Onion growers who plant through plastic film on raised beds need a riding transplanter that one person can drive, steer and keep fed with seedling trays. A farm-machinery distributor will take 120 a year and hire them out to growers' cooperatives. Riders therefore change often, and dealers must be able to repair the machine with hand tools and standard wear parts.

It works in wet soil, dust and sun, with its wheels in the furrows on both sides of the bed. It must not start while in drive, and the engine must stop when the rider leaves the seat. Moving drives must be guarded.

The maker is a farm-machinery fabricator. No press dies or injection moulds will be made for this machine, and the edge-finishing tumbler takes nothing longer than 300 mm.

| Need | Target or limit |
|---|---|
| Rows | 4, spaced 240 mm |
| Bed | 1.1 to 1.2 m wide, 180 mm high; leaves to 150 mm above it |
| Tray | 14 × 32 cells, 620 × 315 × 25 mm; pitch 20 mm across, 19.4 mm along |
| Planting rate | at least 90 plants/min in each row |
| Plant spacing | settable, from 110 mm or less to 125 mm or more |
| Planting depth | settable from 35 to 50 mm |
| Rider | 1000 N |
| Full trays carried | at least 20, 2 kg each |
| Travel | at least 1.1 m/s; 15 % ramp, fully loaded |
| Turning radius, outer wheel | at most 4.2 m |
| Planting gear raised above bed | at least 180 mm |
| Length, everything at its longest | at most 4.2 m |
| Width, trays loaded | at most 2.8 m |
| Dry mass | at most 700 kg |
| Electrical supply | 12 V |

## Design

## What the bed and the tray dictate

Leaves behind the planters reach 180 + 150 = 330 mm above the furrow, so nothing over the rows should hang lower there.

At 100 plants a minute, a feeder serving two rows empties a 448-cell tray in 448/200 = 2.2 minutes. With two feeders the rider loads a tray every 67 s. The seat therefore faces the feeders, with a tray rack at each hand.

The pieces add up to about 630 kg dry, against my 570 kg budget; both are estimates. With the rider and 26 trays that is about 784 kg, or 7.7 kN. The worst frame case is hard ground with one wheel off it.

## Choices that shape the machine

| Question | Chosen | Rejected |
|---|---|---|
| Place of the planting unit | Between the axles | Behind the rear beam: on the same wheelbase the unit and the rider move back 1.0 m and the length becomes 4.7 m |
| Rear axle | Cross shaft at 775 mm, chain cases down to the wheels | Straight axle at 395 mm: a 124 mm gearbox clears the leaves by 3 mm |
| Hopper path | Upright hopper on an ellipse | Circle of equal stroke: the tip sweeps back at 1.7 m/s while the machine does 0.2 |
| Taking plugs out | A whole row of 14 pushed at once | One picker per tray: 200 picks a minute instead of 14 |
| Hand-over | Plug waits on a gate that the hopper opens | Timed free fall: 0.2 s is a third of a stroke at 100/min, a sixth at 50 |
| Front axle | Rigid | Rocking: the straight half shafts would need extra joints |

## A hopper that stands still in the film

Two arms of 70.5 and 90 mm turn against each other, geared 40:20 and 20:40. The hopper stays upright and its path is 321 mm high and 39 mm wide. At the bottom its backward speed cancels the machine's at a spacing of 2π × 19.5 = 122.5 mm. Six gears in the transmission give spacings from 97 to 140 mm; at 100 plants a minute the tip drifts by 43 mm/s at the closest and 29 at the widest.

The gears are small and one row may take the whole drive torque, so they are case-hardened. The arms are milled aluminium, to keep the swinging mass low.

## From tray to funnel

Toothed wheels run between the outermost pots and a Geneva drive moves them one row at a time. Fourteen pins push that row into a comb. The comb sinks and lays the plugs on two cleated belts, seven for each planter. The camshaft turns at 13/26 × 10/35 = 1/7 of planter speed, so trays and planters keep step.

## Lift, depth and level

Parallel links carry the unit, and two gauge wheels set its height on the bed. Slots of ±15 mm in their arms set the depth. The unit is top-heavy about its roll axis, so an M12 levelling screw holds it while the clamp is slack, at 1.75/115 rad = 0.9° a turn.

## Force needed, force available

| Axis | Needed | Available |
|---|---|---|
| Wheels, all four | (0.15 slope + 0.10 rolling) × 7.7 kN × 0.395 m = 760 N·m | 900 rated, 1400 at the reliefs |
| Steering | to be tested in soil | 490 mm² × 10 MPa × 75 mm = 367 N·m straight, about 260 at the weaker full lock |
| Lift | about 147 kg × 9.81 × 0.711 m = 1025 N·m | 1280 N·m |
| Planting drive | about 8.5 N·m for the arms (estimate) | 25 N·m |

At the wheels, the ramp at full speed takes 1.9 kN × 1.3 m/s = 2.5 kW of the engine's 4.5; the hydrostatic drive's losses have to be added. The planting clutch releases at 30 N·m, below the 45 its gearbox bears. The rear tyres slip at about 370 N·m in their 400 N·m gearbox, which is 370 × 3/2 = 555 N·m at each wheel. That rests on an assumed grip, and the reliefs let through 1400/3 = 467 N·m: they must be set lower, or the gearbox be stronger.

## Materials and processes at 120 a year

| Pieces | Material | Process and what it asks |
|---|---|---|
| Beams 80 × 80 × 5, side tubes 70 × 5, all to get thicker walls | S355 | Sawn, welded; square ends |
| Leg hangers, outer brackets | S355 | Laser-cut |
| Other plates, guards, shelves | S235 | Laser-cut, bent; over 300 mm, edges brushed or chamfered |
| Bearing housings, hubs | S235 | Turned |
| Wheel shafts | 42CrMo4 | Turned, hexagon ends milled |
| Long shafts | Hardened shaft steel | Ground bar, cross-drilled |
| Planter gears | 16MnCr5 | Hobbed, hardened, seats ground |
| Planter arms | Aluminium 6061 | Milled |
| Hopper jaws | Stainless 304 | Laser-cut, bent |
| Bonnet, decks, hoods, chutes | ASA | Thermoformed; 3° draft, openings routed |
| Press and gauge wheels | S235 | Spun |
| Lamp surround | PA12 | Powder printed |

I buy the engine, hydrostatic transmission, gearboxes, bevel sets, cylinders, valves, chains, bearings, tyres and seat. All four wheels share one bearing cartridge with two 6206 bearings, so a dealer stocks one set.

## Leads, hoses and the rider's stop

The electrical loom runs under the left side tube to a sealed board under the rear beam. Push-pull cables run under the right one. The stop button and the seat switch each cut the ignition, and the electric starter works only in neutral. Lock valves hold lift and steering when power goes.

## Assembly and service

The frame is welded first, then takes the transmission, front legs, engine, steering and rear drive. The planting unit is built and timed on a bench and hung on its links. Covers, wheels and racks come last. Chains tighten with a roller in a slot, and the bonnet comes off by four knobs and the lamp's plug.

## Check against the brief

| Target | Verdict |
|---|---|
| Rows, tray | Met: 240 mm; feeders take the full tray length |
| Bed and leaves | Bed met: 1394 mm between tyres. Leaves missed: the press-wheel carriers hang about 110 to 140 mm above the bed, by the depth setting, and brush the tips of 150 mm leaves. Their hinge must rise by at least 150 − 110 = 40 mm, on longer arms, and move from under the press bar to ahead of it, as the hitch tube leaves the bar no room to rise; the arms' way past the bar has to be worked out |
| 90 plants/min | 100 by gearing at every spacing; to be tested with leafy seedlings |
| Spacing | Met: 97 to 140 mm |
| Depth | Hopper tips reach 29 to 59 mm; plug depth to be tested |
| Rider 1000 N | To be tested |
| 20 trays | Met: 24 shelves, which 620 mm trays overhang by 155 mm; leaves over about 100 mm bend under the next shelf, and if trials show harm the tiers must move apart |
| Travel, ramp | 1.3 m/s; 900 N·m against 760; grip to be tested |
| Turning radius | Met: 3.7 m |
| Raised clearance | Met: 191 mm at full roll with the hoppers stopped low |
| Length | Met: 3.74 m with the sighting rod swung forward and the seat back |
| Width | Met: 2.48 m with racks swung 30°. Trays wholly outboard of their posts would make 3.0 |
| Dry mass | About 630 kg before the thicker frame walls and the added covers; to be weighed with them |
| 12 V | Voltage met by charging coil and planting clutch; whether the coil's 10 A carry lamp, clutch and valves has to be worked out |
| Wet soil, dust, sun | Wheel bearings and planter gears are sealed; open chains and plain bushes to be tested in mud |
| Repair | Wheel cartridges unbolt; changing their pressed bearings with hand tools has to be tried |
| Start and stop | Stop met: seat switch. Start missed: the engine's recoil cord bypasses the neutral switch; the engine must come without it |
| Guards | Missed at the planting heads, whose chains run between plates with open edges, and at the pushers' eccentrics and the cross belts' gears, which are open; the drives between the bays and the receiver's cam have guards. Each open drive needs a bolted sheet cover, clear of the swinging arms |

Weak spots that stay open:

- With a rigid axle, a 20 mm step on hard ground leaves three wheels down. The frame then sees about 275 MPa, an estimate still to be tested, hence S355. 355/275 leaves only 1.3 to yield; the beams and side tubes need thicker walls, to be worked out for 1.5, and gain mass.
- The least gap over lift and roll together is about 3 mm, which welding tolerances can use up; their sum has to be worked out and the gap widened to suit.
- The needle bearing in the steering neck and the cross shaft in its flange bearing have light fits; a run under load must show that they don't creep.
- Three cables leave the covers without grommets; each needs one, as a chafed lead can start a fire.
- In the front axle's bearing rings no metal joins the spigot to the seat; the 60 mm spigot and its hole must outgrow the 62 mm seat before they are turned.
- Long sheet parts cost hand work at their edges.

The model below has none of these changes yet. All of them hold up its release, the hinge for the crop's sake and the bearing rings because they would come apart.

design.py (build123d, millimetres) builds the pieces and their assembly, and ends with product, the parts list, where each made piece names the folder of its shop programs. Its other words: bodies: what moves as one, the first standing still; joins: how the copies of a body hold; joints: a tree, each at 0 in the pose drawn; stops: copies that meet at the end of a range; loops: pins that close a linkage; couples: gears, screws, belts and cables; followers: pushed along until they touch; rolls: how it runs on the floor; springs: their two ends; cables: drawn only; order: each copy with the way it comes from, and how far; show: about six seconds of the product at work; along: threaded on before the wire is fixed; carries: the load of its use; yearly: how many are made in a year; spec: the ratings, loads, sizes and flows of such a product; drives: what moves each axis; tools: tool points with their payload. Part 1 of 7:

FILE: design.py
"""Riding four-row onion transplanter. x is the machine's left, y its rear, z up; the origin lies on the ground under the front axle."""
import math
from collections import defaultdict
from contextlib import contextmanager
from functools import cache

from build123d import *


LEFT, RIGHT, BACK, FRONT, UP, DOWN = (1, 0, 0), (-1, 0, 0), (0, 1, 0), (0, -1, 0), (0, 0, 1), (0, 0, -1)
SIDES = {"left": 1, "right": -1}
STANDING = (Align.CENTER, Align.CENTER, Align.MIN)
CUT = Mode.SUBTRACT

# Wheels
WHEELBASE, WHEEL_X, TYRE_W, LUG_H = 1450, 735, 76, 20
FRONT_R, FRONT_RIM, FRONT_LUGS, FRONT_SPOKES, FRONT_PHASE = 320, 258, 18, 3, -50
REAR_R, REAR_RIM, REAR_LUGS, REAR_SPOKES = 395, 338, 22, 6
RIM_T, RIM_W, SPOKE_D, WHEEL_HUB_D = 10, 50, 22, 50
HUB_X, HUB_BOLTS, HUB_PCD = 620, 4, 98  # the face that each wheel's bearing housing is bolted to
HUB_ENDS, HUB_HEX, GEAR_FACE = (74, 142), 100, -40  # from that face: the wheel's hub, where its hexagon starts, and the inner face of its gear
HEX, HEX_D, HEX_PLAY = 24, 27, 0.15  # gears and wheels are driven by hexagons, across flats and corners, and held on them by end bolts
SHAFT_HEX = HEX - HEX_PLAY

# Frame
TUBE_X, TUBE_Z, TUBE_D, TUBE_END = 520, 775, 70, 1070
BEAM, BEAM_Y, BEAM_L = 80, 118, 1140
FRAME_WALL = 5  # of both beams and both side tubes, which also carry the machine on three wheels
BEAM_FRONT, BEAM_BACK, BEAM_LOW, BEAM_TOP = BEAM_Y - BEAM / 2, BEAM_Y + BEAM / 2, TUBE_Z - BEAM / 2, TUBE_Z + BEAM / 2
CHEEK_X, NOSE_Y, FLOOR_Z, BEARER_Y, BEARER_Z = 174, -632, 634, -490, 764
REAR_BEAM_Y, REAR_BEAM_Z, REAR_BEAM_L = 1420, 880, 1390
BRACKET_IN, BRACKET_OUT, OUTRIGGER_Y, OUTRIGGER_L = 478, 556, 1465, 290
TUBE_PLATE, TUBE_PLATE_H, TUBE_PLATE_HOLE = (-50, 145), 116, (98, -16)  # from the middle of each side tube, outward
TUBE_PLATE_BOLTS = [(x, z) for x in (-8, 60, 128) for z in (-47, 47)]
FOOT_X, FOOT_Z, FOOT_END, FOOT_BOARD_L, FOOT_BOARD_T = 500, 498, 1950, 300, 2
HEEL_INSET = 6  # the board ends on the flat of its rail, where no hand gets under its edge
FOOT_BOARD_HOLES = [(x, y) for x in (-380, 380) for y in (-100, 60)]  # it is screwed down by these while its edges are broken
WING_HOLES, HANGER_HOLES = [(x, 620) for x in (-140, 140)], [(y, TUBE_Z) for y in (271, 464)]  # likewise
SADDLE_X, SADDLE_L, SADDLE_T = 486, 64, 6  # each foot arm hangs on a saddle round three walls of the rear beam
LEG_DEPTH, LEG_FOOT, LEG_T = 52, 315, 4  # the channel that closes each rear leg to a box
SEAT_Y, SEAT_Z, SEAT_T, SEAT_SLIDE = 1940, 850, 10, (0, 130)
SEAT_BOLTS = [(x, y) for x in (-70, 70) for y in (-70, 90)]
SEAT_PLATE_HOLES = [(0, -40), (0, 160)]  # it is screwed down by these while its edges are broken
COVER_BOLTS, PANEL_X, PANEL_RIB_Z = [(x, 0) for x in (-600, -200, 200, 600)], 480, 790
RIB_SCREWS, FOOT_STAY = (-450, -410, -130, 130, 410, 450), ((1490, 812), (1925, 515))
FENDER_X, FENDER_W, FENDER_BOLTS = 506, 168, [(1700, 530), (1870, 530)]
FENDER_LINE = [(1500, 822), (1680, 810, 150), (1930, 640, 150), (1935, 465)]
REFLECTOR_Z, CABLE_HANGERS, CABLE_TIES = 545, (735, 875), (370, 640, 930)

# Front axle and steering
KINGPIN_X, AXLE_Z, AXLE_D, STEER = 580, 650, 70, 40  # 40 degrees at the pitman arm are 36 at the inner wheel and 26 at the outer
CASE, CASE_IN, CASE_OUT = 120, -60, 50  # upper gear case: its section, and its ends from the steering axis
FOOT_BOLTS = [(x, z) for x in (-45, 45) for z in (-70, 70)]
CASE_BOLTS = [(-45, 45), (45, -45), (45, 45), (-45, -45)]
KNUCKLE, KNUCKLE_RISE, KNUCKLE_IN, KNUCKLE_OUT = 160, 10, -42, 32
KNUCKLE_BOLTS = [(y, KNUCKLE_RISE + z) for y in (-65, 65) for z in (-65, 65)]
ARM_Z, PITMAN_T, NECK_TOP, GROOVE_Z = 410, 12, 476, 443
ARM_PIN, PITMAN_Y, PITMAN_PIN, PITMAN_CRANK = (100, -160), -370, (18, -160), 75
STRUT_Z, STRUT_T, STRUT_FROM, STRUT_TO, STRUT_BOLT = 481, 12, (345, -350), (545, -190), (KINGPIN_X, -65)
STEER_BASE, WING_Y, COLLAR_Z = (295, PITMAN_Y + PITMAN_CRANK), -259, 566.7
TIE_L = math.dist((PITMAN_PIN[0], PITMAN_Y + PITMAN_PIN[1]), (KINGPIN_X + ARM_PIN[0], ARM_PIN[1]))
MITRE_TOE, MITRE_END, MITRE_BACK = 21.4, 23, 44  # from a mitre gear's apex: its toe, the end of its shaft, and its back, which lies on a 6206
PINION_TOE, PINION_FLOOR, PINION_BACK, NEEDLES = 41.35, 64, 92, (38, 48, 20)  # likewise the pinion and its socket; its hub runs in an NK 38/20
LEG_SPIGOT, NECK_SPIGOT, GROOVE_W = 72, 58, 6.4  # they centre the steering axis in its two gear cases, and keep the knuckle at its height
KINGPIN_D, NECK_D, AXLE_SPIGOT = 45, 64, 60

# Engine and transmission
ENGINE_AT, ENGINE_SHAFT_Z = (110, -365, FLOOR_Z + 26), 106
ENGINE_FEET = [(x, y) for x in (-37, -113) for y in (-66, 96)]
INPUT_AT, BELT_X, ENGINE_PULLEY, INPUT_PULLEY = (-55, 735), 128, 80, 100
OUTPUT_X, CHAIN_Y, PTO_Z, SPACING_AT = 60, 20, 610, (-65, 76, 690)
PLANTING_GEAR = 66  # input to output, with the speed lever right forward and the selector at 120: 0.2 m/s; in the travel range it is 10: 1.3 m/s
GEARBOX_BOLTS, GEARBOX_SHIM = [(-80, 590), (-80, 670), (60, 590), (60, 690)], 3
CROSS_AT, REAR_CHAIN_X, REAR_TEETH = (1330, TUBE_Z), 598, (13, 39)
CASE_PILLARS, CASE_DRAIN = [(1420, 555), (1405, 620)], (WHEELBASE, 280)
FLANGE_UNIT, FLANGE_PITCH, FLANGE_T = 95, 70, 13  # a self-aligning UCF 205 inboard of the right sprocket
RIDER_D, RIDER_L = 28, 28  # each chain has a roller on its slack run, clamped in a slot
BATTERY_Y, BATTERY_POSTS, STRAP_X, STRAP_Y = -562, [(58, 25), (-58, 25)], 90, -25
TANK_Z, TANK_NECK, CAP_AT, TANK_BOLTS = 920, 184, (20, -60), [(-110, -50), (110, -50)]
VALVE_BOLTS, FUSE_AT, FUSE_LUG = [(-400, 670), (-320, 670)], (135, BEARER_Y), 24
TANK_FRONT, EXHAUST_AT, SHIELD_SCREWS = -92, (-50, 218), [(25, -104), (115, -104)]
GUARD_Y, GUARD_SCREWS = -9, [(-29, 780), (-29, 808)]

# Covers
WALL, DRAFT = 3, 3
BONNET_W, BONNET_Z, CROWN = 226, BEARER_Z + 6, 800  # inside half width at the rim, height of the rim, radius of the crown
BONNET_KNOBS = [(BEARER_Y, 800), (15, 902)]
WINDOW = [(-512, 826, 10), (-482, 955, 170), (-325, 1012, 250), (-150, 1022, 10), (-46, 897, 8), (-200, 897, 30), (-285, 826, 30)]
WINDOW_SCREWS = [(-494, 840), (-436, 952), (-326, 997), (-158, 1009), (-74, 909), (-296, 840)]
LAMP_AT, LAMP_D, HATCH_PULL = (88, 866), 104, (0, -187, 1112)
BLISTER_AT, BLISTER_R, BLISTER_BLEND = (LAMP_AT[0], -514, 928), 110, 40  # the swelling behind the headlamp
DECK_IN, DECK_OUT, DECK_LOW, DECK_TOP, DECK_END, DECK_EDGE = 231, 396, 712, 877, 185, 378
DECK_SCREWS = [(275, BEARER_Y, BONNET_Z), (360, BEARER_Y, BONNET_Z), (320, BEAM_Y, DECK_TOP)]
BUMPER_Z, BUMPER_BOLTS, BUMPER_STAY = 740, [(-100, 740), (100, 740)], (365, -478, 702)
BUMPER_LINE = [(405, -455), (405, -581, 100), (170, NOSE_Y - 9, 300), (-170, NOSE_Y - 9, 300), (-405, -581, 100), (-405, -455)]
MARKER_AT, MARKER_LINE, MARKER_FOLD = (-664, 672), [(0, 0), (-235, 198, 40), (-45, 790)], 70

# Lift
LINK_X, LINK_T, UPPER_PIVOT, LOWER_PIVOT, LINK_RUN, LIFT = 437, 12, (230, 730), (230, 545), 700, 250
PIVOT_X, TORQUE_D, LIFT_FLOAT = LINK_X + LINK_T + 4, 60, 7  # the unit floats so many degrees below the planting height
LINK_L, LINK_SLOPE = math.hypot(LINK_RUN, LIFT / 2), math.degrees(math.atan2(LIFT / 2, LINK_RUN))
LINK_KNEE, KNEE_R = (385, -50), 24  # the links dip under the top bar of a unit that is rolled and floats down
LEVER_L, LEVER_X, LIFT_BASE, CLEVIS_GAP, CLEVIS_T = 170, -195, (-65, 558), 21, 8
HITCH_Y, ROLL_Z, ROLL, CLAMP_R = UPPER_PIVOT[0] + LINK_RUN, 505, 5, 115
LEVEL_X, LEVEL_T, LEVEL_NUT_L, LEVEL_HEX_L = 78, 10, 46, 16  # the levelling screw's lug and its long nut, which holds 12 to 32 of thread
GAUGE_AT, GAUGE_BOLTS, JOINT_Y = (882, 286), [(882, 470), (882, 530)], (145, 500)
GAUGE_ARM_W, GAUGE_ARM_T = 60, 10

# Planting unit: two bays, each with one feeder and two rows
BAY_X, BAY_W, PLATE_T, ROW, SHAFT = 240, 170, 5, 120, 15
BAYS = {"left": BAY_X, "right": -BAY_X}
TOOL_BAR, PRESS_BAR, TOP_BAR, BAR_L = (530, 440), (920, 400), (622, 752), 850
PRESS_BAR_L = 840  # its ends pass the lower links' screws at full roll
LAY_AT, HEAD_AT, UPPER_AT = (608, ROLL_Z), (774.5, ROLL_Z), (TOP_BAR[0], 820)  # the chains between them close on whole links
SHAFT_END, CHAIN_X, HUB_L, HUB_PIN, HEAD_BOLT_X = 434, 54, 17, 8, 38
HEAD_BOLTS, SHAFT_GUARDS = [x + s * HEAD_BOLT_X for x in BAYS.values() for s in (1, -1)], {"left": 140, "right": 95}
HEAD_TEETH, UPPER_TEETH, CAM_TEETH = (13, 13), (13, 26), (10, 35)  # seven plugs of a row to each planter
STEP_SLOTS, STEP_C, STEP_WAY, STEP_LOCK_R = 4, 62, 82, 36  # the belts' Geneva drive: they move while the hoppers go down, and stand while they rise
CRANK_X, CRANK_T, LOCK_T, BOX_SHIM, COUPLING_L = -13, 6, 12, 3, 28  # each Geneva crank passes its wheel by 5
PRESS_AT, PRESS_D, PRESS_W, PRESS_LEAN, PRESS_X = (1030, 270), 180, 36, 12, 30  # at their lower stop, 15 under the gauge wheels
PRESS_PIVOT, PRESS_SWING, CARRIER_L, CARRIER_D = (PRESS_BAR[0], 340), 14, 99, 20
PRESS_SPRING, PRESS_SPRING_L, PRESS_SPRING_AT, SPRING_SEAT_T = (26, 3), 60, (984, 348), 8  # 150 N at that stop
MODULE, BACKLASH, GEAR_W, ROOT_R = 1.5, 0.12, 9, 0.5  # planter gears, case-hardened to 60 HRC: one row alone bears the drive's whole torque
ARM1_TEETH, ARM2_TEETH, BELT_TEETH = (40, 17, 20), (20, 30, 40), 17  # the hopper runs on an ellipse of 321 x 39
ARM1_L, ARM2_L = (MODULE * (a + 2 * b + c) / 2 for a, b, c in (ARM1_TEETH, ARM2_TEETH))
CASE_W, ARM1_W, ARM2_W, ARM_T, POCKET, WEB, SPINE = 20, 25, 55, 25, 11, 4, 36  # from the middle of a bay, outward
ARM1_SCREWS, ARM2_SCREWS, SUN_SCREWS = [(40, -22), (40, 22)], [(60, -25), (60, 25)], [(0, -22), (0, 22)]
ARM_PIN_Z, CAM_SCREW, CAM_T, CAM_R, CAM_LIFT = 20, 13, 8, 19.7, 5.5
CAM_LAG, CAM_OPEN, CAM_NOSE = 62, 68, 6  # the jaws stay open until their tip is above leaves of 150
HOPPER_W, HOPPER_TOP, HOPPER_L, HOPPER_TILT, JAW_T = 50, -35, 190, 6, 1.5
JAW_AXIS, JAW_PIVOT, JAW_POST = 20, (26, 50), (-22, 14)  # along the fixed jaw and off it
BLADE_TILT, BLADE_PIVOT, FOLLOWER = 19, 9.5, (11.5, 38.5)  # along the moving jaw and off it
ROLLER_D, ROLLER_FROM, ROLLER_W = 15, 4, 5  # the moving jaw follows its cam on a 696-2RS
GATE_POST, GATE_ROLLER_W = (-25, 40), 16  # on the fixed jaw: the roller that opens the gate over it
GATE_AT, GATE_LEAN, GATE_OPEN, GATE_SWING, GATE_ARM_X = (716, 793), 18.5, 8, 17, 33.5  # it stands so far open with the hopper at the top
GATE_RAMP, GATE_TAIL, GATE_SPRING_WAY, GATE_SPRING_X = 20, (-21, 21), 212, 42.5
FUNNEL_Y, FUNNEL_Z, SPOUT_W, FUNNEL_T = 772, (685, 802), 28, 1.5  # its rear wall, its foot and its top; a plug passes its spout any way round
BELT_Y, BELT_W, BELT_T, PULLEY_D, BELT_PLATE_Y, BELT_PLATE_H = 745, 25, 0.6, 12.2, 729, 24  # T2.5 belts on 16 teeth: a turn is two plugs
DRIVE_X, BELT_CENTRES, CLEAT, SLEEVE_L = MODULE * BELT_TEETH / 2, 120, (5.5, 1.5), 31.6
IDLER_X, IDLER_SLOT, IDLER_SLOT_W, LEAF_SHELF = DRIVE_X + BELT_CENTRES, (-4, 2), 5, (58, 33)  # the idlers slide in to take their belts and out to tighten them; the shelf's width and slope

# Feeder: u runs up the slope of the tray from the pusher pins, n out of it
PUSH_AT, SLOPE = (870, 919), 60
TRAY_W, TRAY_H, CELLS, CELL_PITCH, ROW_PITCH = 315, 25, 14, 20, 620 / 32  # the 448-cell pot tray, which the feeders take at its full length
TRAY_ROWS, CELL_FOOT, CELL_TOP, CELL_H = 25, 12, 17, 19  # the trays on the racks
TRAY_L = TRAY_ROWS * ROW_PITCH  # trays that follow each other rim to rim stay in pitch
CAM_N, THROW, ECCENTRIC_R = -102, 20, 37  # the pins rise from 5 under the tray to 10 over it
PUSHER_N = CAM_N + THROW + ECCENTRIC_R
GENEVA_SLOTS, INDEX_U, INDEX_N, FEED_X, FEED_TIP, FEED_PLAY = 6, 1.5 * ROW_PITCH, -18, (CELLS - 1) * CELL_PITCH / 2, 24, 0.3  # a tooth stands between two outer pots while a row is over the pins
FEED_T = 8
GENEVA_C = math.hypot(INDEX_U, CAM_N - INDEX_N)
GENEVA_CRANK, GENEVA_R, LOCK_R = GENEVA_C * math.sin(math.pi / GENEVA_SLOTS), GENEVA_C * math.cos(math.pi / GENEVA_SLOTS), 33
RECEIVER_AT, RECEIVER_SWING, RECEIVER_X, RECEIVER_BAR = (-38, -190), 27.5, 162.5, (14, 4)  # it lowers a row of plugs until they lie flat, leaves forward
COMB_U, COMB_N, COMB_T, COMB_SLOT = -8.5, (28.5, 60), 3, 12
ROCKER_L, ROCKER_UP, CAM_DWELL, DWELL_MIDDLE = 75, 80, 150, -30  # the comb waits under the row from before it is loose, and empties while the belts stand
STRIPPER_Z, STRIPPER_SLOPE, STRIPPER_L, STRIPPER_TOOTH = 825, 45, 54, 10.5
RAIL_X, RAIL_T, RAIL_H, RAIL_FROM, RAIL_CURL, LIP_W, LIP_FLARE = TRAY_W / 2 + 1, 2.5, TRAY_H + 0.5, 80, 55, 15, (25, 10)
GUIDES, GUIDE_BUSH, GUIDE_ROD_D, BED_BOLTS = [(-120, -22), (120, -22)], 35, 9.8, [(85, -22), (130, -22)]
BED_END, CURL_R, CHUTE_FROM, CHUTE_TO, CHUTE_N, CHUTE_H = -45, 110, 150, 610, -3, 52
CHUTE_SCREWS = [(x, u) for x in (-120, 120) for u in (175, 225)]
GUIDE_X, GUIDE_R, GUIDE_FROM, GUIDE_TO, GUIDE_RISE, GUIDE_BAR, GUIDE_STAY = 90, CURL_R + TRAY_H + 4.5, 45, 202, 520, 88, 310
HOOD_W, HOOD_Z, HOOD_SHELF, HOOD_END, HOOD_EAR = 192, 975, 1025, 1020, (960, 1060)
HOOD_SCREWS, TONGUE_SCREWS, TONGUE_N, BRACKET_T = [(-45, 765), (45, 765)], [(-18, 772), (18, 772)], 100, 5
POST_AT, POST_TOP, POST_LEAN = (638, UPPER_AT[1] + 51), 956, 18
DRIVE_GUARD = [(470, 575), (553, 575), (553, 900), (597, 945), (745, 945), (850, 1024), (1049, 1024), (1049, 775)]  # over the drives between the bays
GUARD_T, GUARD_STAY_D, GUARD_WAIST, GUARD_STAY_Z = 1.5, 12, 82, (640, 835)
CAM_GUARD, CAM_GUARD_H, CAM_GUARD_SCREWS = ((886, 768), (1048, 948)), 28, [(896, 822), (1030, 930)]  # over the receiver's cam and rocker

# Racks
SOCKET_D = 42.4  # pipe of 1 1/4 inch
RACK_AT, RACK_SWING, TIER = (REAR_BEAM_L / 2 + 50 + SOCKET_D / 2, 1540), (-30, 30), 147
RACKS = {"left": (0, 1000, 7), "right": (-24, 1063, 5)}  # how far it is turned, its lowest tier, how many tiers
SHELF_Y, SHELF_W, SHELF_FROM, SHELF_TO, SHELF_SLOPE, STAY_X = 175, 130, -110, 355, 6, 250
HANDLE_D, HANDLE_REACH, HANDLE_Z, HANDLE_TOP = 8, 150, 975, 1090
SOCKET_Z, SOCKET_L, RACK_FOOT, RACK_STOP, STAY_FOOT, BRACE_Z = 830, 100, 814, 25 + SOCKET_D / 2, 940, (1085, 1250)

# Controls
BOX_AT, BOX_SCREWS = (250, 765), [(-78, 0), (78, 0)]
BOARD, BOARD_T, BOARD_HOLES = (120, 80), 1.6, [(x, y) for x in (-55, 55) for y in (-35, 35)]
LID_SCREWS, GLANDS, GLAND_LEADS = [(x, y) for x in (-62, 62) for y in (-48, 48)], (-45, -15, 15, 45), (4, 4, 10, 5)
SUPPLY_X, CHANNEL_X, CHANNEL_PITCH, TERMINAL_Y, TERMINAL_PITCH, JOYSTICK_X, SENSOR_X = -43, -27, 15, 31, 5.08, 3.5, -14  # first pins of the board's connectors
CONSOLE = {"Stop button": (450, 70), "Key switch": (390, 70), "Planter switch": (335, 70), "Joystick": (-340, 70), "Throttle knob": (-400, 70), "Range knob": (-455, 70)}  # outside the rider's knees
LEVER_AT, LEVER_SCREWS, SHEATH_X, NEUTRAL_X, SEAT_SWITCH_Y = (-260, 75), [(-32, 0), (32, 0)], -10, 10, -160


def sin(angle):
    return math.sin(math.radians(angle))


def cos(angle):
    return math.cos(math.radians(angle))


def tan(angle):
    return math.tan(math.radians(angle))


def polar(r, angle, about=(0, 0)):
    return about[0] + r * cos(angle), about[1] + r * sin(angle)


def heading(a, b):
    return math.degrees(math.atan2(b[1] - a[1], b[0] - a[0]))


def on_slope(u, n):
    """The machine's (y, z) of a point of the feeder."""
    return PUSH_AT[0] + u * cos(SLOPE) - n * sin(SLOPE), PUSH_AT[1] + u * sin(SLOPE) + n * cos(SLOPE)


CAMSHAFT_AT, INDEX_AT, ROCKER_AT = on_slope(0, CAM_N), on_slope(INDEX_U, INDEX_N), on_slope(*RECEIVER_AT)
COUNTER_AT, STEP_R = polar(STEP_C, STEP_WAY, UPPER_AT), STEP_C * sin(180 / STEP_SLOTS)
CAM_HIGH, CAM_LOW = (math.dist(polar(ROCKER_L, ROCKER_UP + a, ROCKER_AT), CAMSHAFT_AT) - 5 for a in (0, RECEIVER_SWING))
PIN_ROW = [(k - (CELLS - 1) / 2) * CELL_PITCH for k in range(CELLS)]


# ---------------------------------------------------------------- features

def rounded(points, radii, closed=False):
    """A wire of straight lines through the points, with a tangent arc at each corner that has a radius."""
    points, corners = [Vector(p) for p in points], []
    for k, (p, r) in enumerate(zip(points, radii)):
        if not r:
            corners.append((p, None, p))
            continue
        a, b = (points[k - 1] - p).normalized(), (points[(k + 1) % len(points)] - p).normalized()
        half = a.get_angle(b) / 2
        corners.append((p + a * (r / tan(half)), p + (a + b).normalized() * (r / sin(half) - r), p + b * (r / tan(half))))
    edges = []
    for k, (start, middle, end) in enumerate(corners):
        if middle is not None:
            edges.append(Edge.make_three_point_arc(start, middle, end))
        if closed or k < len(corners) - 1:
            edges.append(Edge.make_line(end, corners[(k + 1) % len(corners)][0]))
    return Wire(edges)


def figure(corners):
    """A face from corners (x, y) or (x, y, radius)."""
    face = Face(rounded([c[:2] for c in corners], [c[2] if len(c) > 2 else 0 for c in corners], closed=True))
    return face if face.normal_at().Z > 0 else -face


def outline(*corners, mode=Mode.ADD):
    add(figure(corners), mode=mode)


def mirrored(*corners):
    """The corners of one half, followed by their mirror images across x = 0."""
    return [*corners, *((-c[0], *c[1:]) for c in reversed(corners) if c[0])]


def holes(d, *points):
    with Locations(*points):
        Circle(d / 2, mode=CUT)


def belt_face(r1, r2, centres):
    """What a taut string encloses round a circle at the origin and another on the x axis."""
    a = math.degrees(math.acos((r1 - r2) / centres))
    p, q = polar(r1, a), polar(r2, a, (centres, 0))
    return Face(Wire([Edge.make_three_point_arc(p, (-r1, 0), (p[0], -p[1])), Edge.make_line((p[0], -p[1]), (q[0], -q[1])),
                      Edge.make_three_point_arc((q[0], -q[1]), (centres + r2, 0), q), Edge.make_line(q, p)]))


def strip(corners, t):
    """The section of a bent sheet: the corners give its left face, the metal lies to the right, radii are inside radii (one thickness if left out)."""
    points = [Vector(c[:2]) for c in corners]
    ways = [(b - a).normalized() for a, b in zip(points, points[1:])]
    left, right = [], []
    for p, c, a, b in zip(points, corners, [ways[0], *ways], [*ways, ways[-1]]):
        r, turn = c[2] if len(c) > 2 else t, a.cross(b).Z
        q = p + Vector(a.Y + b.Y, -a.X - b.X) * (t / (1 + a.dot(b)))
        radii = (0, 0) if abs(turn) < 1e-9 else (r, r + t) if turn > 0 else (r + t, r)
        left.append((p.X, p.Y, radii[0]))
        right.append((q.X, q.Y, radii[1]))
    add(figure(left + right[::-1]))


def flange(a, b, angle, t, shape, bores=(), slits=()):
    """Bends a flange from the edge a to b of a sheet that lies on XY, left of that edge; a positive angle folds up.
    shape is its height, or the corners of its free edge as (along from a, out from the bend); bores are (d, along, out), slits (width, along, out, out)."""
    a, b = Vector(a), Vector(b)
    along, length = (b - a).normalized(), (b - a).length
    out = Vector(along.Y, -along.X)
    axis = Axis(a + Vector(0, 0, 2 * t if angle > 0 else -t), along * (-1 if angle > 0 else 1))
    edge = Face(Wire.make_polygon([a, b, b + Vector(0, 0, t), a + Vector(0, 0, t)]))
    corners = shape if isinstance(shape, list) else [(0, shape, 2), (length, shape, 2)]
    leaf = Solid.extrude(figure([(0, 0), *corners, (length, 0)]), (0, 0, -t))
    for d, s, h in bores:
        leaf = leaf.cut(Solid.make_cylinder(d / 2, t, Plane((s, h, -t))))
    for w, s, start, end in slits:
        leaf = leaf.cut(Pos(s, start) * Rot(0, 0, 90) * Solid.extrude(belt_face(w / 2, w / 2, end - start), (0, 0, -t)))
    add(Solid.revolve(edge, abs(angle), axis))
    add((Plane(a, x_dir=along, z_dir=along.cross(out)) * leaf).rotate(axis, abs(angle)))


def turned(outside, inside=(), edge=0.5):
    """Revolves a profile about z: rows of (diameter, z) from the low end to the high end, both ends chamfered."""
    def broken(rows, way):
        (d0, z0), (d1, z1) = rows[0], rows[-1]
        rows = [(d0 + 2 * way * edge, z0), (d0, z0 + edge), *rows[1:-1], (d1, z1 - edge), (d1 + 2 * way * edge, z1)] if edge else rows
        return [(d / 2, 0, z) for d, z in rows]
    inner = broken(inside, 1) if inside else [(0, 0, outside[0][1]), (0, 0, outside[-1][1])]
    add(Solid.revolve(Face(Wire.make_polygon(broken(outside, -1) + inner[::-1])), 360, Axis.Z))


def steps(start, *rows):
    """A stepped profile from z = start: each row is a diameter and the z where it ends."""
    return [point for (d, z), low in zip(rows, [start, *(z for _, z in rows)]) for point in ((d, low), (d, z))]


def drill(d, way, *points, depth=None):
    """Holes along way: right through, or so deep from each point."""
    for p in points:
        start = Vector(p) - Vector(way) * (0 if depth else 2000)
        add(Solid.make_cylinder(d / 2, depth or 4000, Plane(start, z_dir=way)), mode=CUT)


def rod(d, a, b, mode=Mode.ADD):
    add(Solid.make_cylinder(d / 2, (Vector(b) - Vector(a)).length, Plane(a, z_dir=Vector(b) - Vector(a))), mode=mode)


def block(low, high, r=0, mode=Mode.ADD):
    box = Solid.make_box(*(Vector(high) - Vector(low)), Plane(low))
    add(box.fillet(r, box.edges()) if r else box, mode=mode)


def box_section(w, h, wall, length):
    """Rectangular tube along z, about its middle."""
    outer, inner = (figure([(x * (w / 2 - k), y * (h / 2 - k), 2 * wall - k) for x, y in ((-1, -1), (1, -1), (1, 1), (-1, 1))]) for k in (0, wall))
    add(Pos(0, 0, -length / 2) * Solid.extrude(Face(outer.outer_wire(), [inner.outer_wire()]), (0, 0, length)))


def round_section(d, wall, length):
    """Round tube from z = 0."""
    turned(steps(0, (d, length)), steps(0, (d - 2 * wall, length)), edge=0)


def wire(corners):
    """An open flat wire from corners (x, y) or (x, y, radius)."""
    return rounded([c[:2] for c in corners], [c[2] if len(c) > 2 else 0 for c in corners])


def bent_rod(path, d, wall=0):
    start = Plane(path @ 0, z_dir=path % 0)
    add(Solid.sweep(Face(Wire.make_circle(d / 2, start), [Wire.make_circle(d / 2 - wall, start)] if wall else []), path))


def involute(base, r):
    return math.degrees(math.sqrt(max((r / base) ** 2 - 1, 0)) - math.acos(min(base / r, 1)))


def toothed(teeth, root, flank, half):
    """A toothed face, one tooth on +x: flank is three radii of its curve, half gives half a tooth's angle at a radius."""
    edges = []
    for k in range(teeth):
        at = 360 * k / teeth
        point = lambda r, way, turn=at: polar(r, turn + way * half(r))
        edges += [Edge.make_three_point_arc(*(point(r, way) for r in flank)) for way in (-1, 1)]
        edges += [Edge.make_line(point(root, way), point(flank[0], way)) for way in (-1, 1) if root < flank[0]]
        edges.append(Edge.make_three_point_arc(point(flank[2], -1), polar(flank[2], at), point(flank[2], 1)))
        edges.append(Edge.make_three_point_arc(point(root, 1), polar(root, at + 180 / teeth), point(root, -1, at + 360 / teeth)))
    face = Face(Wire(edges))
    return face if face.normal_at().Z > 0 else -face


def gear_face(teeth):
    """Involute teeth of 20 degrees."""
    pitch = MODULE * teeth / 2
    base, root, tip = pitch * cos(20), pitch - 1.25 * MODULE, pitch + MODULE
    half = lambda r: 90 / teeth - math.degrees(BACKLASH / 2 / pitch) + involute(base, pitch) - involute(base, r)
    return toothed(teeth, root, [max(root, base), pitch, tip], half)


def teeth_on(teeth, low, high, bore=0, turn=0):
    face = gear_face(teeth)
    add(Pos(0, 0, low) * Rot(0, 0, turn) * Solid.extrude(Face(face.outer_wire(), [Wire.make_circle(bore / 2)]) if bore else face, (0, 0, high - low)))


def root_fillet(part, d, z):
    """Rounds the corner where a journal of that diameter meets its gear, against cracks in the quench."""
    fillet(part.edges().filter_by(GeomType.CIRCLE).filter_by(lambda e: math.hypot(e.radius - d / 2, e.arc_center.Z - z) < 0.01), ROOT_R)


# ---------------------------------------------------------------- standard parts

HEXAGON = {4: (7, 2.8, 3.2), 5: (8, 3.5, 4.7), 6: (10, 4, 5.2), 8: (13, 5.3, 6.8), 10: (16, 6.4, 8.4), 12: (18, 7.5, 10.8)}  # across flats, head, nut
LOCK_NUTS, WELD_NUTS = {4: 5, 5: 6.2, 6: 7, 8: 9.2, 10: 11.4, 12: 14.4}, {6: (10, 5), 8: (14, 6.5)}  # height; across flats and height
PITCH = {3: 0.5, 4: 0.7, 5: 0.8, 6: 1, 8: 1.25, 10: 1.5, 12: 1.75}
DOWEL_FIT = 0.03  # a dowel's hole is reamed so much under its size
BEARINGS = {"6002": (15, 32, 9), "6005": (25, 47, 12), "6206": (30, 62, 16)}  # ISO 15
SEATS = {size: outside - 0.012 for size, (_, outside, _) in BEARINGS.items()}  # M7
CHAINS = {"06B": (9.525, 6.35, 5.3, 5.72, 3.6, 13), "10B": (15.875, 10.16, 9.1, 9.65, 6, 19)}  # ISO 606: pitch, roller, tooth, room between the inner plates, their waist, width


def hexagon(flats, low, high, mode=Mode.ADD):
    add(Pos(0, 0, low) * Solid.extrude(figure([polar(flats / 2 / cos(30), 60 * k) for k in range(6)]), (0, 0, high - low)), mode=mode)


def hex_end(shoulder, end, tap):
    """Six flats on a shaft from its shoulder to its end, and a tapped hole in that end."""
    flats = figure([polar(SHAFT_HEX / 2 / cos(30), 60 * k) for k in range(6)])
    add(Pos(0, 0, shoulder) * Solid.extrude(Face(Wire.make_circle(HEX), [flats.outer_wire()]), (0, 0, end - shoulder)), mode=CUT)
    drill(tap, DOWN if end > shoulder else UP, (0, 0, end), depth=tap + 14)


def hex_bore(low, high):
    hexagon(HEX, low, high, CUT)


@cache
def make_bolt(d, length):
    with BuildPart() as bolt:
        hexagon(HEXAGON[d][0], 0, HEXAGON[d][1])
        turned([(d - 1.2, -length), (d, 0.6 - length), (d, 0)], edge=0)
    return bolt.part


@cache
def make_nut(d):
    with BuildPart() as nut:
        hexagon(HEXAGON[d][0], 0, HEXAGON[d][2])
        drill(d, UP, (0, 0))
    return nut.part


@cache
def make_lock_nut(d):
    with BuildPart() as nut:
        hexagon(HEXAGON[d][0], 0, HEXAGON[d][2])
        turned(steps(0, (0.94 * HEXAGON[d][0], LOCK_NUTS[d])), edge=d / 10)
        drill(d, UP, (0, 0))
    return nut.part


@cache
def make_weld_nut(d):
    with BuildPart() as nut:  # DIN 929
        hexagon(WELD_NUTS[d][0], 0, WELD_NUTS[d][1])
        drill(d, UP, (0, 0))
    return nut.part


@cache
def make_screw(d, length):
    with BuildPart() as screw:  # button head
        turned([(0.8 * d, -length), (d, 0.1 * d - length), (d, 0), (1.9 * d, 0), (1.9 * d, 0.08 * d), (1.5 * d, 0.36 * d), (0.8 * d, 0.55 * d)], edge=0)
        hexagon(0.62 * d, 0.15 * d, d, CUT)
    return screw.part


@cache
def make_cap_screw(d, length):
    with BuildPart() as screw:
        turned(steps(-length, (d, 0), (1.75 * d, d)), edge=d / 10)
        hexagon(0.75 * d, 0.45 * d, d, CUT)
    return screw.part


@cache
def make_countersunk(d, length):
    with BuildPart() as screw:
        turned([(0.8 * d, -length), (d, 0.1 * d - length), (d, -0.62 * d), (2.24 * d, 0)], edge=0)
        hexagon(0.62 * d, -0.4 * d, 0, CUT)
    return screw.part


@cache
def make_shoulder_screw(d, length, thread):
    with BuildPart() as screw:  # the shoulder seats on z = 0
        turned(steps(-1.2 * thread, (thread, 0), (d - 0.04, length + 0.2), (1.5 * d, length + 0.68 * d)))
        hexagon(d / 2, length + 0.3 * d, length + d, CUT)
    return screw.part


@cache
def make_spring_pin(d, length):
    with BuildPart() as pin:  # ISO 8752, about its middle
        turned([(0.85 * d, -length / 2), (d, 1 - length / 2), (d, length / 2 - 1), (0.85 * d, length / 2)], steps(-length / 2, (0.6 * d, length / 2)), edge=0)
    return pin.part


@cache
def make_dowel(d, length):
    with BuildPart() as pin:
        turned(steps(0, (d, length)), edge=d / 10)
    return pin.part


@cache
def make_ring(bore, outside, length):
    with BuildPart() as ring:  # a washer, seal or spacer
        turned(steps(0, (outside, length)), steps(0, (bore, length)), edge=0)
    return ring.part


@cache
def make_face_seal(bore, outside):
    with BuildPart() as seal:  # it grips its seat, and its lip presses on a face 4 above z = 0
        turned([(outside - 3, 0), (outside - 3, 2.4), (outside, 3.6), (outside, 4.2)], [(0.97 * bore, 0), (0.97 * bore, 2.8), (outside - 2, 4.2)], edge=0)
    return seal.part


@cache
def make_cable_tie():
    with BuildPart() as tie:  # round a tube of 70 and the leads beside it
        with BuildSketch():
            add(belt_face(TUBE_D / 2 + 1.2, 20.2, 60))
            add(belt_face(TUBE_D / 2, 19, 60), mode=CUT)
        extrude(amount=2.4, both=True)
        block((80, -4, -4), (86, 4, 4))
    return tie.part


@cache
def make_tube_plug(outside, wall):
    with BuildPart() as plug:  # its head stands on z = 0
        turned(steps(-7, (outside - 2 * wall + 0.06, 0), (outside, 2)), edge=0.8)
    return plug.part


@cache
def make_bush(bore, outside, length, collar=0):
    with BuildPart() as bush:  # it goes down from z = 0; a collar stands above
        rows = [(outside, 0), (outside + 6, collar)] if collar else [(outside, 0)]
        turned(steps(-length, *rows), steps(-length, (bore + 0.06, collar)), edge=0.2)
    return bush.part


@cache
def make_e_clip(d, outside, t):
    with BuildPart() as clip:  # DIN 6799
        with BuildSketch():
            Circle(outside / 2)
            Circle(d / 2, mode=CUT)
            outline((0, -0.42 * d), (outside, -0.6 * d), (outside, 0.6 * d), (0, 0.42 * d), mode=CUT)
        extrude(amount=t)
    return clip.part


@cache
def make_bearing_ring(size, outer):
    bore, outside, width = BEARINGS[size]
    split_at, ridge = bore + 0.32 * (outside - bore), 0.3 * (outside - bore)
    with BuildPart() as ring:
        track = lambda d: steps(0, (d, width / 3), (d + ridge, 2 * width / 3), (d, width))  # the row of balls
        turned(steps(0, (outside, width)) if outer else track(split_at), track(split_at + 0.1) if outer else steps(0, (bore, width)), edge=0.3)
    return ring.part


FLANGE_BOLTS = [polar(FLANGE_PITCH * cos(45), 90 * k) for k in range(4)]


@cache
def make_flange_housing():
    with BuildPart() as housing:  # with the outer ring
        with BuildSketch():
            RectangleRounded(FLANGE_UNIT, FLANGE_UNIT, 12, rotation=45)
            holes(12, *FLANGE_BOLTS)
        extrude(amount=FLANGE_T)
        turned(steps(0, (68, 27)), edge=2)
        drill(34.1, UP, (0, 0))
        rod(42.1, (0, 0, 12), (0, 0, 20), CUT)
    return housing.part


@cache
def make_flange_ring():
    with BuildPart() as ring:  # with the row of balls
        turned(steps(1.7, (34, 12), (42, 20), (34, 35.8)), steps(1.7, (25, 35.8)), edge=0.3)
    return ring.part


def pitch_radius(chain, teeth):
    return CHAINS[chain][0] / 2 / sin(180 / teeth)


def sprocket_pin(chain):
    """How far a sprocket's cross pin lies from the middle of its teeth."""
    return 16 if chain == "10B" else 11


def sprocket_teeth(chain, teeth):
    roller, width = CHAINS[chain][1:3]
    r = pitch_radius(chain, teeth)
    with BuildPart() as disc:
        with BuildSketch(Plane.XY.offset(-width / 2)):
            Circle(r + 0.3 * roller)
            with PolarLocations(r + 0.1 * roller, teeth):
                Circle(0.6 * roller, mode=CUT)
        extrude(amount=width)
    return disc.part


@cache
def make_sprocket(chain, teeth, bore):
    hub, length, pin = (45, 25, 8) if chain == "10B" else (27 if teeth > 10 else 21, 17, 4)
    with BuildPart() as sprocket:
        add(sprocket_teeth(chain, teeth))
        rod(hub, (0, 0, 0), (0, 0, length))
        drill(bore + 0.03, UP, (0, 0))
        drill(pin, LEFT, (0, 0, sprocket_pin(chain)))
    return sprocket.part


@cache
def make_wheel_sprocket():
    low, high = REAR_CHAIN_X - HUB_X + 8, REAR_CHAIN_X - HUB_X - GEAR_FACE
    with BuildPart() as sprocket:  # the end bolt draws its hub against the inner bearing
        add(sprocket_teeth("10B", REAR_TEETH[1]))
        turned(steps(low, (39, low + 3), (50, high)))
        hex_bore(low, high)
    return sprocket.part


@cache
def make_cam_sprocket():
    with BuildPart() as sprocket:
        add(make_sprocket("06B", CAM_TEETH[1], SHAFT))
        turned(steps(0, (68, 8.5)), steps(0, (26, 8.5)))
    return sprocket.part


@cache
def make_chain(chain, teeth1, teeth2, centres):
    """Two rows of plates round both sprockets, drawn at their waist, with the rollers of the free runs"""
    pitch, roller, _, inner, height, width = CHAINS[chain]
    r1, r2 = pitch_radius(chain, teeth1), pitch_radius(chain, teeth2)
    a = math.degrees(math.acos((r1 - r2) / centres))
    p, q = Vector(polar(r1, a)), Vector(polar(r2, a, (centres, 0)))
    run = [p + (q - p).normalized() * (pitch * k) for k in range(int((q - p).length / pitch))]
    free = [v for v in run if v.length > r1 + roller and (v - Vector(centres, 0)).length > r2 + roller]
    with BuildPart() as links:
        with BuildSketch(Plane.XY.offset(inner / 2), Plane.XY.offset(-width / 2)):
            add(belt_face(r1 + height / 2, r2 + height / 2, centres))
            add(belt_face(r1 - height / 2, r2 - height / 2, centres), mode=CUT)
        extrude(amount=(width - inner) / 2)
        with Locations(*[(v.X, s * v.Y) for v in free for s in (1, -1)]):
            Cylinder(roller / 2, width - 0.2)
    return links.part


def rider(chain, teeth, a, b, hand, link, travel):
    """A tensioning roller against that link of the run from a to b, on its left or right hand: where it stands, the way it is pushed, and how far."""
    pitch, roller = CHAINS[chain][:2]
    r1, r2 = (pitch_radius(chain, count) for count in teeth)
    normal = heading(a, b) + hand * math.degrees(math.acos((r1 - r2) / math.dist(a, b)))
    at = polar(pitch * link, normal - 90 * hand, polar(r1 + math.copysign(roller + RIDER_D, travel) / 2, normal, a))
    return at, normal + 180 * (travel > 0), abs(travel)


RIDERS = {"front": rider("10B", (13, 13), (OUTPUT_X, TUBE_Z), (TUBE_X, TUBE_Z), 1, 15, -45), "rear": rider("10B", REAR_TEETH, CROSS_AT, (WHEELBASE, REAR_R), -1, 12, 45),
          "head": rider("06B", HEAD_TEETH, LAY_AT, HEAD_AT, 1, 5, 25), "upper": rider("06B", UPPER_TEETH, LAY_AT, COUNTER_AT, 1, 20, -25),
          "cam": rider("06B", CAM_TEETH, COUNTER_AT, CAMSHAFT_AT, 1, 13, 25)}


def rider_slot(name):
    at, way, travel = RIDERS[name]
    return Pos(polar(travel / 2 - 2, way, at)) * SlotCenterToCenter(travel + 4, 9, rotation=way, mode=Mode.PRIVATE)


def bevel_blank(r, mate_r, toe, back, hub):
    """A bevel gear as its pitch cone, apex at the origin, with a hub behind it as far as back."""
    turned([(2 * r * (toe - 0.4) / mate_r - 0.8, toe), (2 * r - 0.8, mate_r + 0.4), (2 * r - 0.8, mate_r + 4), (hub, mate_r + 4), (hub, back)], edge=0)


@cache
def make_mitre_gear():
    with BuildPart() as gear:
        bevel_blank(30, 30, MITRE_TOE, MITRE_BACK, 39)
        hex_bore(MITRE_TOE, MITRE_BACK)
    return gear.part


@cache
def make_bevel_pinion():
    with BuildPart() as gear:
        bevel_blank(19.5, 58.5, PINION_TOE, PINION_BACK, NEEDLES[0])
        hex_bore(PINION_FLOOR, PINION_BACK)
        drill(9, UP, (0, 0))
    return gear.part


@cache
def make_crown_wheel():
    with BuildPart() as gear:
        bevel_blank(58.5, 19.5, 14, KNUCKLE_OUT, 39)
        turned(steps(HUB_X + GEAR_FACE - KINGPIN_X, (45, 15)), edge=0)
        hex_bore(HUB_X + GEAR_FACE - KINGPIN_X, KNUCKLE_OUT)
    return gear.part


@cache
def make_cylinder_barrel(first, last):
    with BuildPart() as barrel:  # 32/20, its bore from first to last: the rear eye turns about z, the rod points to +x; G1/4 ports
        rod(42, (20, 0, 0), (213, 0, 0))
        block((0, -12, -9.75), (21, 12, 9.75))
        Cylinder(16, 19.5)
        for x in (38, 160):
            rod(21, (x, 0, 0), (x, 0, 31))
        rod(32, (first, 0, 0), (last, 0, 0), CUT)
        rod(20.1, (last, 0, 0), (213, 0, 0), CUT)
        drill(16.1, UP, (0, 0))
    return barrel.part


@cache
def make_cylinder_rod():
    with BuildPart() as ram:  # about its eye
        rod(31.9, (-211, 0, 0), (-185, 0, 0))
        rod(20, (-185, 0, 0), (-18, 0, 0))
        block((-19, -12, -9.75), (0, 12, 9.75))
        Cylinder(16, 19.5)
        drill(16.1, UP, (0, 0))
    return ram.part


@cache
def make_rod_end():
    with BuildPart() as eye:  # M12, male, the shank along +x
        Cylinder(16, 12)
        rod(12, (10, 0, 0), (54, 0, 0))
        Sphere(11.15, mode=CUT)
    return eye.part


BALL_L = 24


@cache
def make_rod_end_ball():
    with BuildPart() as ball:
        Sphere(11.1)
        Cylinder(8, BALL_L)
        drill(12.04, UP, (0, 0))
    return ball.part


# Right-angle gearboxes: half width, half height, bore of the through shaft along x, bore or stub of the other along y, radii of the two gears
ANGLE_BOXES = {"Rear gearbox": (36, 62, 25, 25, 57, 19), "Lay gearbox": (28, 40, 15, -20, 24, 24), "Belt gearbox": (38, 45, 15, -12, 28, 14)}
REAR_BOX_CORNER, DIFFERENTIAL_D, DIFFERENTIAL_L = 30, 100, 50  # the rear gearbox holds its differential in a drum on its inboard side
BOX_PIN = 10  # cross pins of their hollow shafts, from the case
BOX_STUBS = {"Lay gearbox": (38, 26, 6), "Belt gearbox": (13, 7, 4)}  # length, and the place and size of the cross pin
GEAR_SIDE = {"Rear gearbox": -1, "Lay gearbox": -1, "Belt gearbox": 1}  # where the gear sits on the through shaft


def box_threads(kind):
    """Mouth and direction of each M8 hole in a gearbox."""
    w, h = ANGLE_BOXES[kind][:2]
    if kind == "Rear gearbox":
        return [((w, y, z), RIGHT) for y in (-42, 42) for z in (-42, 42)]
    if kind == "Lay gearbox":
        return [((x, y, -h), UP) for x, y in ((-18, 28), (18, 28), (-18, -28), (18, -28))]
    return [((x, y, s * h), (0, 0, -s)) for y, s in ((0, -1), (32, 1)) for x in (-27, 27)]


@cache
def make_box_case(kind):
    w, h, bore, other, r1, r2 = ANGLE_BOXES[kind]
    with BuildPart() as case:
        if kind == "Rear gearbox":
            with BuildSketch(Plane.YZ):
                RectangleRounded(2 * h, 2 * h, REAR_BOX_CORNER)
            extrude(amount=w, both=True)
            rod(DIFFERENTIAL_D, (-w, 0, 0), (-w - DIFFERENTIAL_L, 0, 0))
        else:
            block((-w, -h, -h), (w, h, h), 5)
        rod(2 * r1 + 2, *[(GEAR_SIDE[kind] * x, 0, 0) for x in (min(r2 + 9, w - 2), r2 / 2)], CUT)
        rod(2 * r2 + 2, (0, -r1 - 7, 0), (0, -r1 / 2, 0), CUT)
        drill(bore + 10.2, LEFT, (0, 0, 0))
        drill(abs(other) + (10.2 if other > 0 else 0.2), FRONT, (0, -r1, 0), depth=h)
        for mouth, way in box_threads(kind):
            drill(8, way, mouth, depth=14)
    return case.part


@cache
def make_box_sleeve(kind):
    w, h, bore, other, r1, r2 = ANGLE_BOXES[kind]
    face = -w - DIFFERENTIAL_L * (kind == "Rear gearbox")
    with BuildPart() as sleeve:
        rod(bore + 10, (face - 2 * BOX_PIN, 0, 0), (-0.2 if kind == "Rear gearbox" else w - 1, 0, 0))
        add(Solid.make_cone(0.75 * r1 - 0.4, r1 - 0.4, 0.25 * r2, Plane((GEAR_SIDE[kind] * (0.75 * r2 + 0.4), 0, 0), z_dir=(GEAR_SIDE[kind], 0, 0))))
        drill(bore + 0.03, LEFT, (0, 0, 0))
        drill(8 if bore > 20 else 4, UP, (face - BOX_PIN, 0, 0))
    return sleeve.part


CROSS_END = HUB_X + 36

@cache
def make_box_side_shaft():
    w, _, bore = ANGLE_BOXES["Rear gearbox"][:3]
    with BuildPart() as shaft:  # the differential's left output, along z; the sleeve is its right one
        turned(steps(0.2, (bore + 10, w - 1), (bore, CROSS_END - TUBE_X)), edge=1)
        drill(8, LEFT, (0, 0, REAR_CHAIN_X - sprocket_pin("10B") - TUBE_X))
    return shaft.part


@cache
def make_box_shaft(kind):
    w, h, bore, other, r1, r2 = ANGLE_BOXES[kind]
    low = max(0.75 * r1, bore / 2 + 5) + 0.4
    length, pin_at, pin = BOX_STUBS.get(kind, (2 * BOX_PIN, BOX_PIN, 8))
    with BuildPart() as shaft:
        add(Solid.make_cone(r2 * low / r1 - 0.8 if low < r1 else r2 - 12, r2 - 0.8 if low < r1 else r2 - 11, max(r1 + 0.4 - low, 2), Plane((0, -low, 0), z_dir=FRONT)))
        rod(abs(other) + (10 if other > 0 else 0), (0, -max(r1, low) - 0.4, 0), (0, -h - length, 0))
        if other > 0:
            drill(other + 0.03, BACK, (0, -h - 2 * BOX_PIN, 0), depth=2 * BOX_PIN + 2)
        drill(pin, UP, (0, -h - pin_at, 0))
    return shaft.part


def fork(way):
    """A universal joint's fork about the cross, its ears on z, its root toward way along x."""
    for s in (1, -1):
        block((min(0, 26 * way), -9, 16 * s - 4), (max(0, 26 * way), 9, 16 * s + 4))
        rod(18, (0, 0, 16 * s - 4), (0, 0, 16 * s + 4))
    rod(40, (24 * way, 0, 0), (30 * way, 0, 0))
    drill(10.1, UP, (0, 0))


def cardan_guard(way, bell, past, tube, length):
    """The plastic guard of one half, from the cross along way; it rides loose on its fork, and stands still when it is touched"""
    with BuildPart() as guard:
        turned([(bell, -past), (bell, 10), (50, 34), (tube, 40), (tube, length)], [(bell - 4, -past), (bell - 4, 9), (46, 27), (30.2, 27), (30.2, 42), (tube - 4, 42), (tube - 4, length)], edge=0)
    return Plane((0, 0, 0), z_dir=way) * guard.part


@cache
def make_cardan_yoke():
    with BuildPart() as yoke:
        fork(-1)
        rod(40, (-30, 0, 0), (-56, 0, 0))
        drill(20.03, LEFT, (-56, 0, 0), depth=27)
        drill(6, UP, (-42, 0))
    return yoke.part


@cache
def make_cardan_cross():
    with BuildPart() as cross:
        Sphere(11.5)
        rod(10, (0, 0, -20), (0, 0, 20))
        rod(10, (0, -20, 0), (0, 20, 0))
    return cross.part


@cache
def make_cardan_tube():
    with BuildPart() as tube:
        fork(1)
        rod(30, (30, 0, 0), (240, 0, 0))
        block((31, -9.05, -9.05), (240, 9.05, 9.05), mode=CUT)
        add(cardan_guard(LEFT, 84, 24, 36, 238))
    return tube.part


@cache
def make_cardan_bar():
    with BuildPart() as bar:
        fork(-1)
        block((-250, -9, -9), (-29, 9, 9))
        add(cardan_guard(RIGHT, 66, 8, 41, 240))
    return bar.part


# ---------------------------------------------------------------- bought units

ENGINE_UP = Plane(origin=(-65, 0, ENGINE_SHAFT_Z), x_dir=LEFT, z_dir=(0, cos(25), sin(25)))  # along the cylinder


@cache
def make_engine():
    with BuildPart() as engine:  # 212 cc; feet 162 x 76, the shaft along +x
        block((-127, -50, 14), (-7, 75, 184), 16)
        block((-127, -75, 55), (-7, 0, 184), 16)
        block((-127, -81, 0), (-23, 111, 15))
        drill(9, UP, *ENGINE_FEET, depth=15)
        with Locations(ENGINE_UP.location):
            Cylinder(42, 145, align=STANDING)
            with Locations(*[(0, 0, 84 + 8 * k) for k in range(8)]):
                Box(106, 104, 2.5)  # cooling fins
            with Locations((0, 0, 157)):
                Box(100, 92, 28)  # head
            with Locations((0, 0, 184)):
                Box(86, 66, 27)  # valve cover
        rod(30, (-45, 150, 180), (-45, 150, 235))  # exhaust
        rod(30, (-105, 135, 180), (-105, 135, 235))  # inlet
        block((-99, 112, 230), (-5, 232, 320), 14)  # silencer
        rod(22, (*EXHAUST_AT, -90), (*EXHAUST_AT, 245))  # its down pipe ends under the frame
        drill(19, UP, (*EXHAUST_AT, -90), depth=320)
        rod(62, (-120, -25, 208), (-15, -25, 208))  # starter motor
        rod(124, (-8, 0, ENGINE_SHAFT_Z), (0, 0, ENGINE_SHAFT_Z))
        drill(20.2, RIGHT, (0, 0, ENGINE_SHAFT_Z), depth=30)
    return engine.part


@cache
def make_engine_cowl():
    with BuildPart() as cowl:
        for grow, deep, mode in ((0, 78, Mode.ADD), (-2, 76, CUT)):
            with BuildSketch(Plane.YZ.offset(-127)):
                with Locations((0, ENGINE_SHAFT_Z)):
                    Circle(98 + grow)
                    Rectangle(165 + grow, 130 + 2 * grow, rotation=25, align=(Align.MIN, Align.CENTER))
            extrude(amount=-deep, mode=mode)
        rod(160, (-205, 0, ENGINE_SHAFT_Z), (-250, 0, ENGINE_SHAFT_Z))  # recoil starter
        with Locations(Location((-250, 0, ENGINE_SHAFT_Z), (0, -90, 0))):
            with PolarLocations(54, 12):
                Box(34, 9, 12, mode=CUT)
        block((-216, 90, 235), (-104, 220, 331), 14)  # air cleaner
        block((-200, 110, 215), (-140, 140, 240))
    return cowl.part


@cache
def make_engine_shaft():
    with BuildPart() as shaft:
        rod(20, (-30, 0, ENGINE_SHAFT_Z), (50, 0, ENGINE_SHAFT_Z))
        drill(6, UP, (BELT_X + 18 - ENGINE_AT[0], 0))
    return shaft.part


@cache
def make_engine_mount():
    with BuildPart() as mount:  # rigid, so that the belt keeps its line and its tension
        turned(steps(-16, (8, 45)))
        hexagon(24, 0, 20)
    return mount.part


@cache
def make_v_pulley(d):
    with BuildPart() as pulley:  # SPA groove, ISO 4183
        turned([(d + 6.6, -10), (d + 6.6, -6.5), (d - 18, -2), (d - 18, 2), (d + 6.6, 6.5), (d + 6.6, 10), (40, 10), (40, 26)], steps(-10, (20.03, 26)), edge=0)
        drill(6, LEFT, (0, 0, 18))
    return pulley.part


V_CENTRES = math.dist((ENGINE_AT[1], ENGINE_AT[2] + ENGINE_SHAFT_Z), INPUT_AT)


@cache
def make_v_belt():
    r1, r2 = ENGINE_PULLEY / 2, INPUT_PULLEY / 2
    path = belt_face(r1, r2, V_CENTRES).outer_wire()
    with BuildPart() as belt:
        section = Face(Wire.make_polygon([(-r1 - 3.3, 0, -6.48), (-r1 - 3.3, 0, 6.48), (-r1 + 4.7, 0, 3.55), (-r1 + 4.7, 0, -3.55)]))
        add(Solid.sweep(section, path))
    return belt.part


BOSS_ENDS = {1: CHEEK_X, -1: GEARBOX_SHIM - CHEEK_X}  # it lies against the left cheek; shims take up the welded frame's width on the right


@cache
def make_transmission_case():
    with BuildPart() as case:  # hydrostatic unit, reduction gear, differential, wet brake, oil pump and planter clutch in one case
        block((-105, -100, 565), (105, 76, 732), 14)
        block((-105, -105, 690), (105, -12, 812), 14)
        rod(50, (0, 70, PTO_Z), (0, 86, PTO_Z))
        rod(70, (-150, *INPUT_AT), (-100, *INPUT_AT))  # oil pump
        for y, z in GEARBOX_BOLTS:
            rod(26, *[(x, y, z) for x in BOSS_ENDS.values()])
            for s, x in BOSS_ENDS.items():
                drill(10, (-s, 0, 0), (x, y, z), depth=29)
        rod(152, (-11, 0, AXLE_Z), (11, 0, AXLE_Z), CUT)
        rod(52, (-11, *INPUT_AT), (11, *INPUT_AT), CUT)
        rod(60, (OUTPUT_X, -64, TUBE_Z), (OUTPUT_X, -46, TUBE_Z), CUT)
        drill(40.2, LEFT, (0, 0, AXLE_Z))
        drill(12.1, FRONT, SPACING_AT, depth=20)
        drill(20.2, RIGHT, (110, *INPUT_AT), depth=170)
        drill(25.2, BACK, (OUTPUT_X, -50, TUBE_Z), depth=45)
        drill(20.2, BACK, (0, 62, PTO_Z), depth=40)
    return case.part


@cache
def make_transmission_input():
    with BuildPart() as shaft:
        rod(20, (-59.5, *INPUT_AT), (BELT_X + 28, *INPUT_AT))
        rod(50, (-10.5, *INPUT_AT), (10.5, *INPUT_AT))
        drill(6, UP, (BELT_X + 18, INPUT_AT[0]))
    return shaft.part


@cache
def make_transmission_axle():
    with BuildPart() as sleeve:
        rod(40, (-165, 0, AXLE_Z), (165, 0, AXLE_Z))
        rod(150, (-10.5, 0, AXLE_Z), (10.5, 0, AXLE_Z))
        for s in (1, -1):
            with BuildSketch(Plane((165 * s, 0, AXLE_Z), x_dir=UP, z_dir=(-s, 0, 0))):
                RegularPolygon(HEX / 2, 6, major_radius=False)
            extrude(amount=36, mode=CUT)
    return sleeve.part


@cache
def make_transmission_output():
    with BuildPart() as shaft:
        rod(25, (OUTPUT_X, -50, TUBE_Z), (OUTPUT_X, CHAIN_Y + 6, TUBE_Z))
        rod(58, (OUTPUT_X, -63.5, TUBE_Z), (OUTPUT_X, -46.5, TUBE_Z))
        drill(8, LEFT, (0, CHAIN_Y - sprocket_pin("10B"), TUBE_Z))
    return shaft.part


@cache
def make_transmission_pto():
    with BuildPart() as shaft:
        rod(20, (0, 69.5, PTO_Z), (0, JOINT_Y[0] - 30, PTO_Z))
        drill(6, UP, (0, JOINT_Y[0] - 42))
    return shaft.part


@cache
def make_spacing_selector():
    with BuildPart() as knob:  # its six detents choose the planting gear: plants 97, 105, 112, 120, 129 or 140 apart
        turned(steps(-19.5, (12, 0), (44, 6)))
        block((-5, -21, 5), (5, 21, 26), 3)
    return knob.part


@cache
def make_fuel_tank():
    with BuildPart() as tank:
        block((-165, TANK_FRONT, 0), (165, 15, 135), 22)
        block((-162, TANK_FRONT + 3, 14), (162, 12, 132), 19, CUT)
        rod(46, (*CAP_AT, 133), (*CAP_AT, TANK_NECK))
        drill(6, UP, *TANK_BOLTS, depth=12)
    return tank.part


@cache
def make_tank_cap():
    with BuildPart() as cap:
        turned(steps(0, (62, 24)), edge=3)
        with PolarLocations(34, 10):
            Cylinder(6, 60, mode=CUT)
    return cap.part


@cache
def make_battery():
    with BuildPart() as battery:
        block((-75, -43, 0), (75, 43, 130), 3)
        for x, y in BATTERY_POSTS:
            rod(14, (x, y, 129), (x, y, 142))
    return battery.part


@cache
def make_fuse_holder():
    with BuildPart() as holder:
        block((-15, -7, 0), (15, 7, 28), 2)
        block((10, -7, 0), (FUSE_LUG + 8, 7, 4))
        drill(5.5, UP, (FUSE_LUG, 0))
    return holder.part


@cache
def make_valve_block():
    with BuildPart() as valve:  # it lies on z = 0; G1/4 ports
        block((-55, -30, 0), (55, 30, 45), 2)
        for x in (-20, 20):
            rod(34, (x, -75, 24), (x, 75, 24))  # solenoids
        drill(8, UP, (-40, 0), (40, 0), depth=16)
    return valve.part


@cache
def make_angle_sensor():
    with BuildPart() as sensor:
        with BuildSketch():
            SlotCenterToCenter(50, 14)
        extrude(amount=4)
        turned(steps(0, (34, 24)), edge=1)
        drill(5.5, UP, (-25, 0), (25, 0))
    return sensor.part


@cache
def make_headlamp():
    with BuildPart() as lamp:  # its rim seats on z = 0, and a rubber ring grips it behind
        turned([(44, -22), (44, -12), (LAMP_D - 14, -4), (LAMP_D - 14, 0), (LAMP_D, 0), (LAMP_D, 6), (LAMP_D - 12, 6)], edge=0)
    return lamp.part


@cache
def make_headlamp_lens():
    with BuildPart() as lens:
        with BuildSketch(Plane.XZ):
            with BuildLine():
                Polyline((0, 16), (0, 6), (LAMP_D / 2 - 7, 6))
                TangentArc((0, 16), (LAMP_D / 2 - 7, 6), tangent=(1, 0))
            make_face()
        revolve(axis=Axis.Z)
    return lens.part


@cache
def make_knob():
    with BuildPart() as knob:  # M6 x 12
        turned(steps(-12, (6, 0), (16, 6), (36, 18)))
        with PolarLocations(23, 6):
            Cylinder(8, 60, mode=CUT)
    return knob.part


@cache
def make_marker_tip():
    with BuildPart() as cap:
        turned([(18, -80), (19, -10), (14, 4)], edge=0)
        drill(13.6, UP, (0, 0, -80), depth=80)
    return cap.part


@cache
def make_reflector():
    with BuildPart() as reflector:
        with BuildSketch():
            outline((-42, -30, 4), (42, -30, 4), (0, 45, 4))
        extrude(amount=5)
    return reflector.part
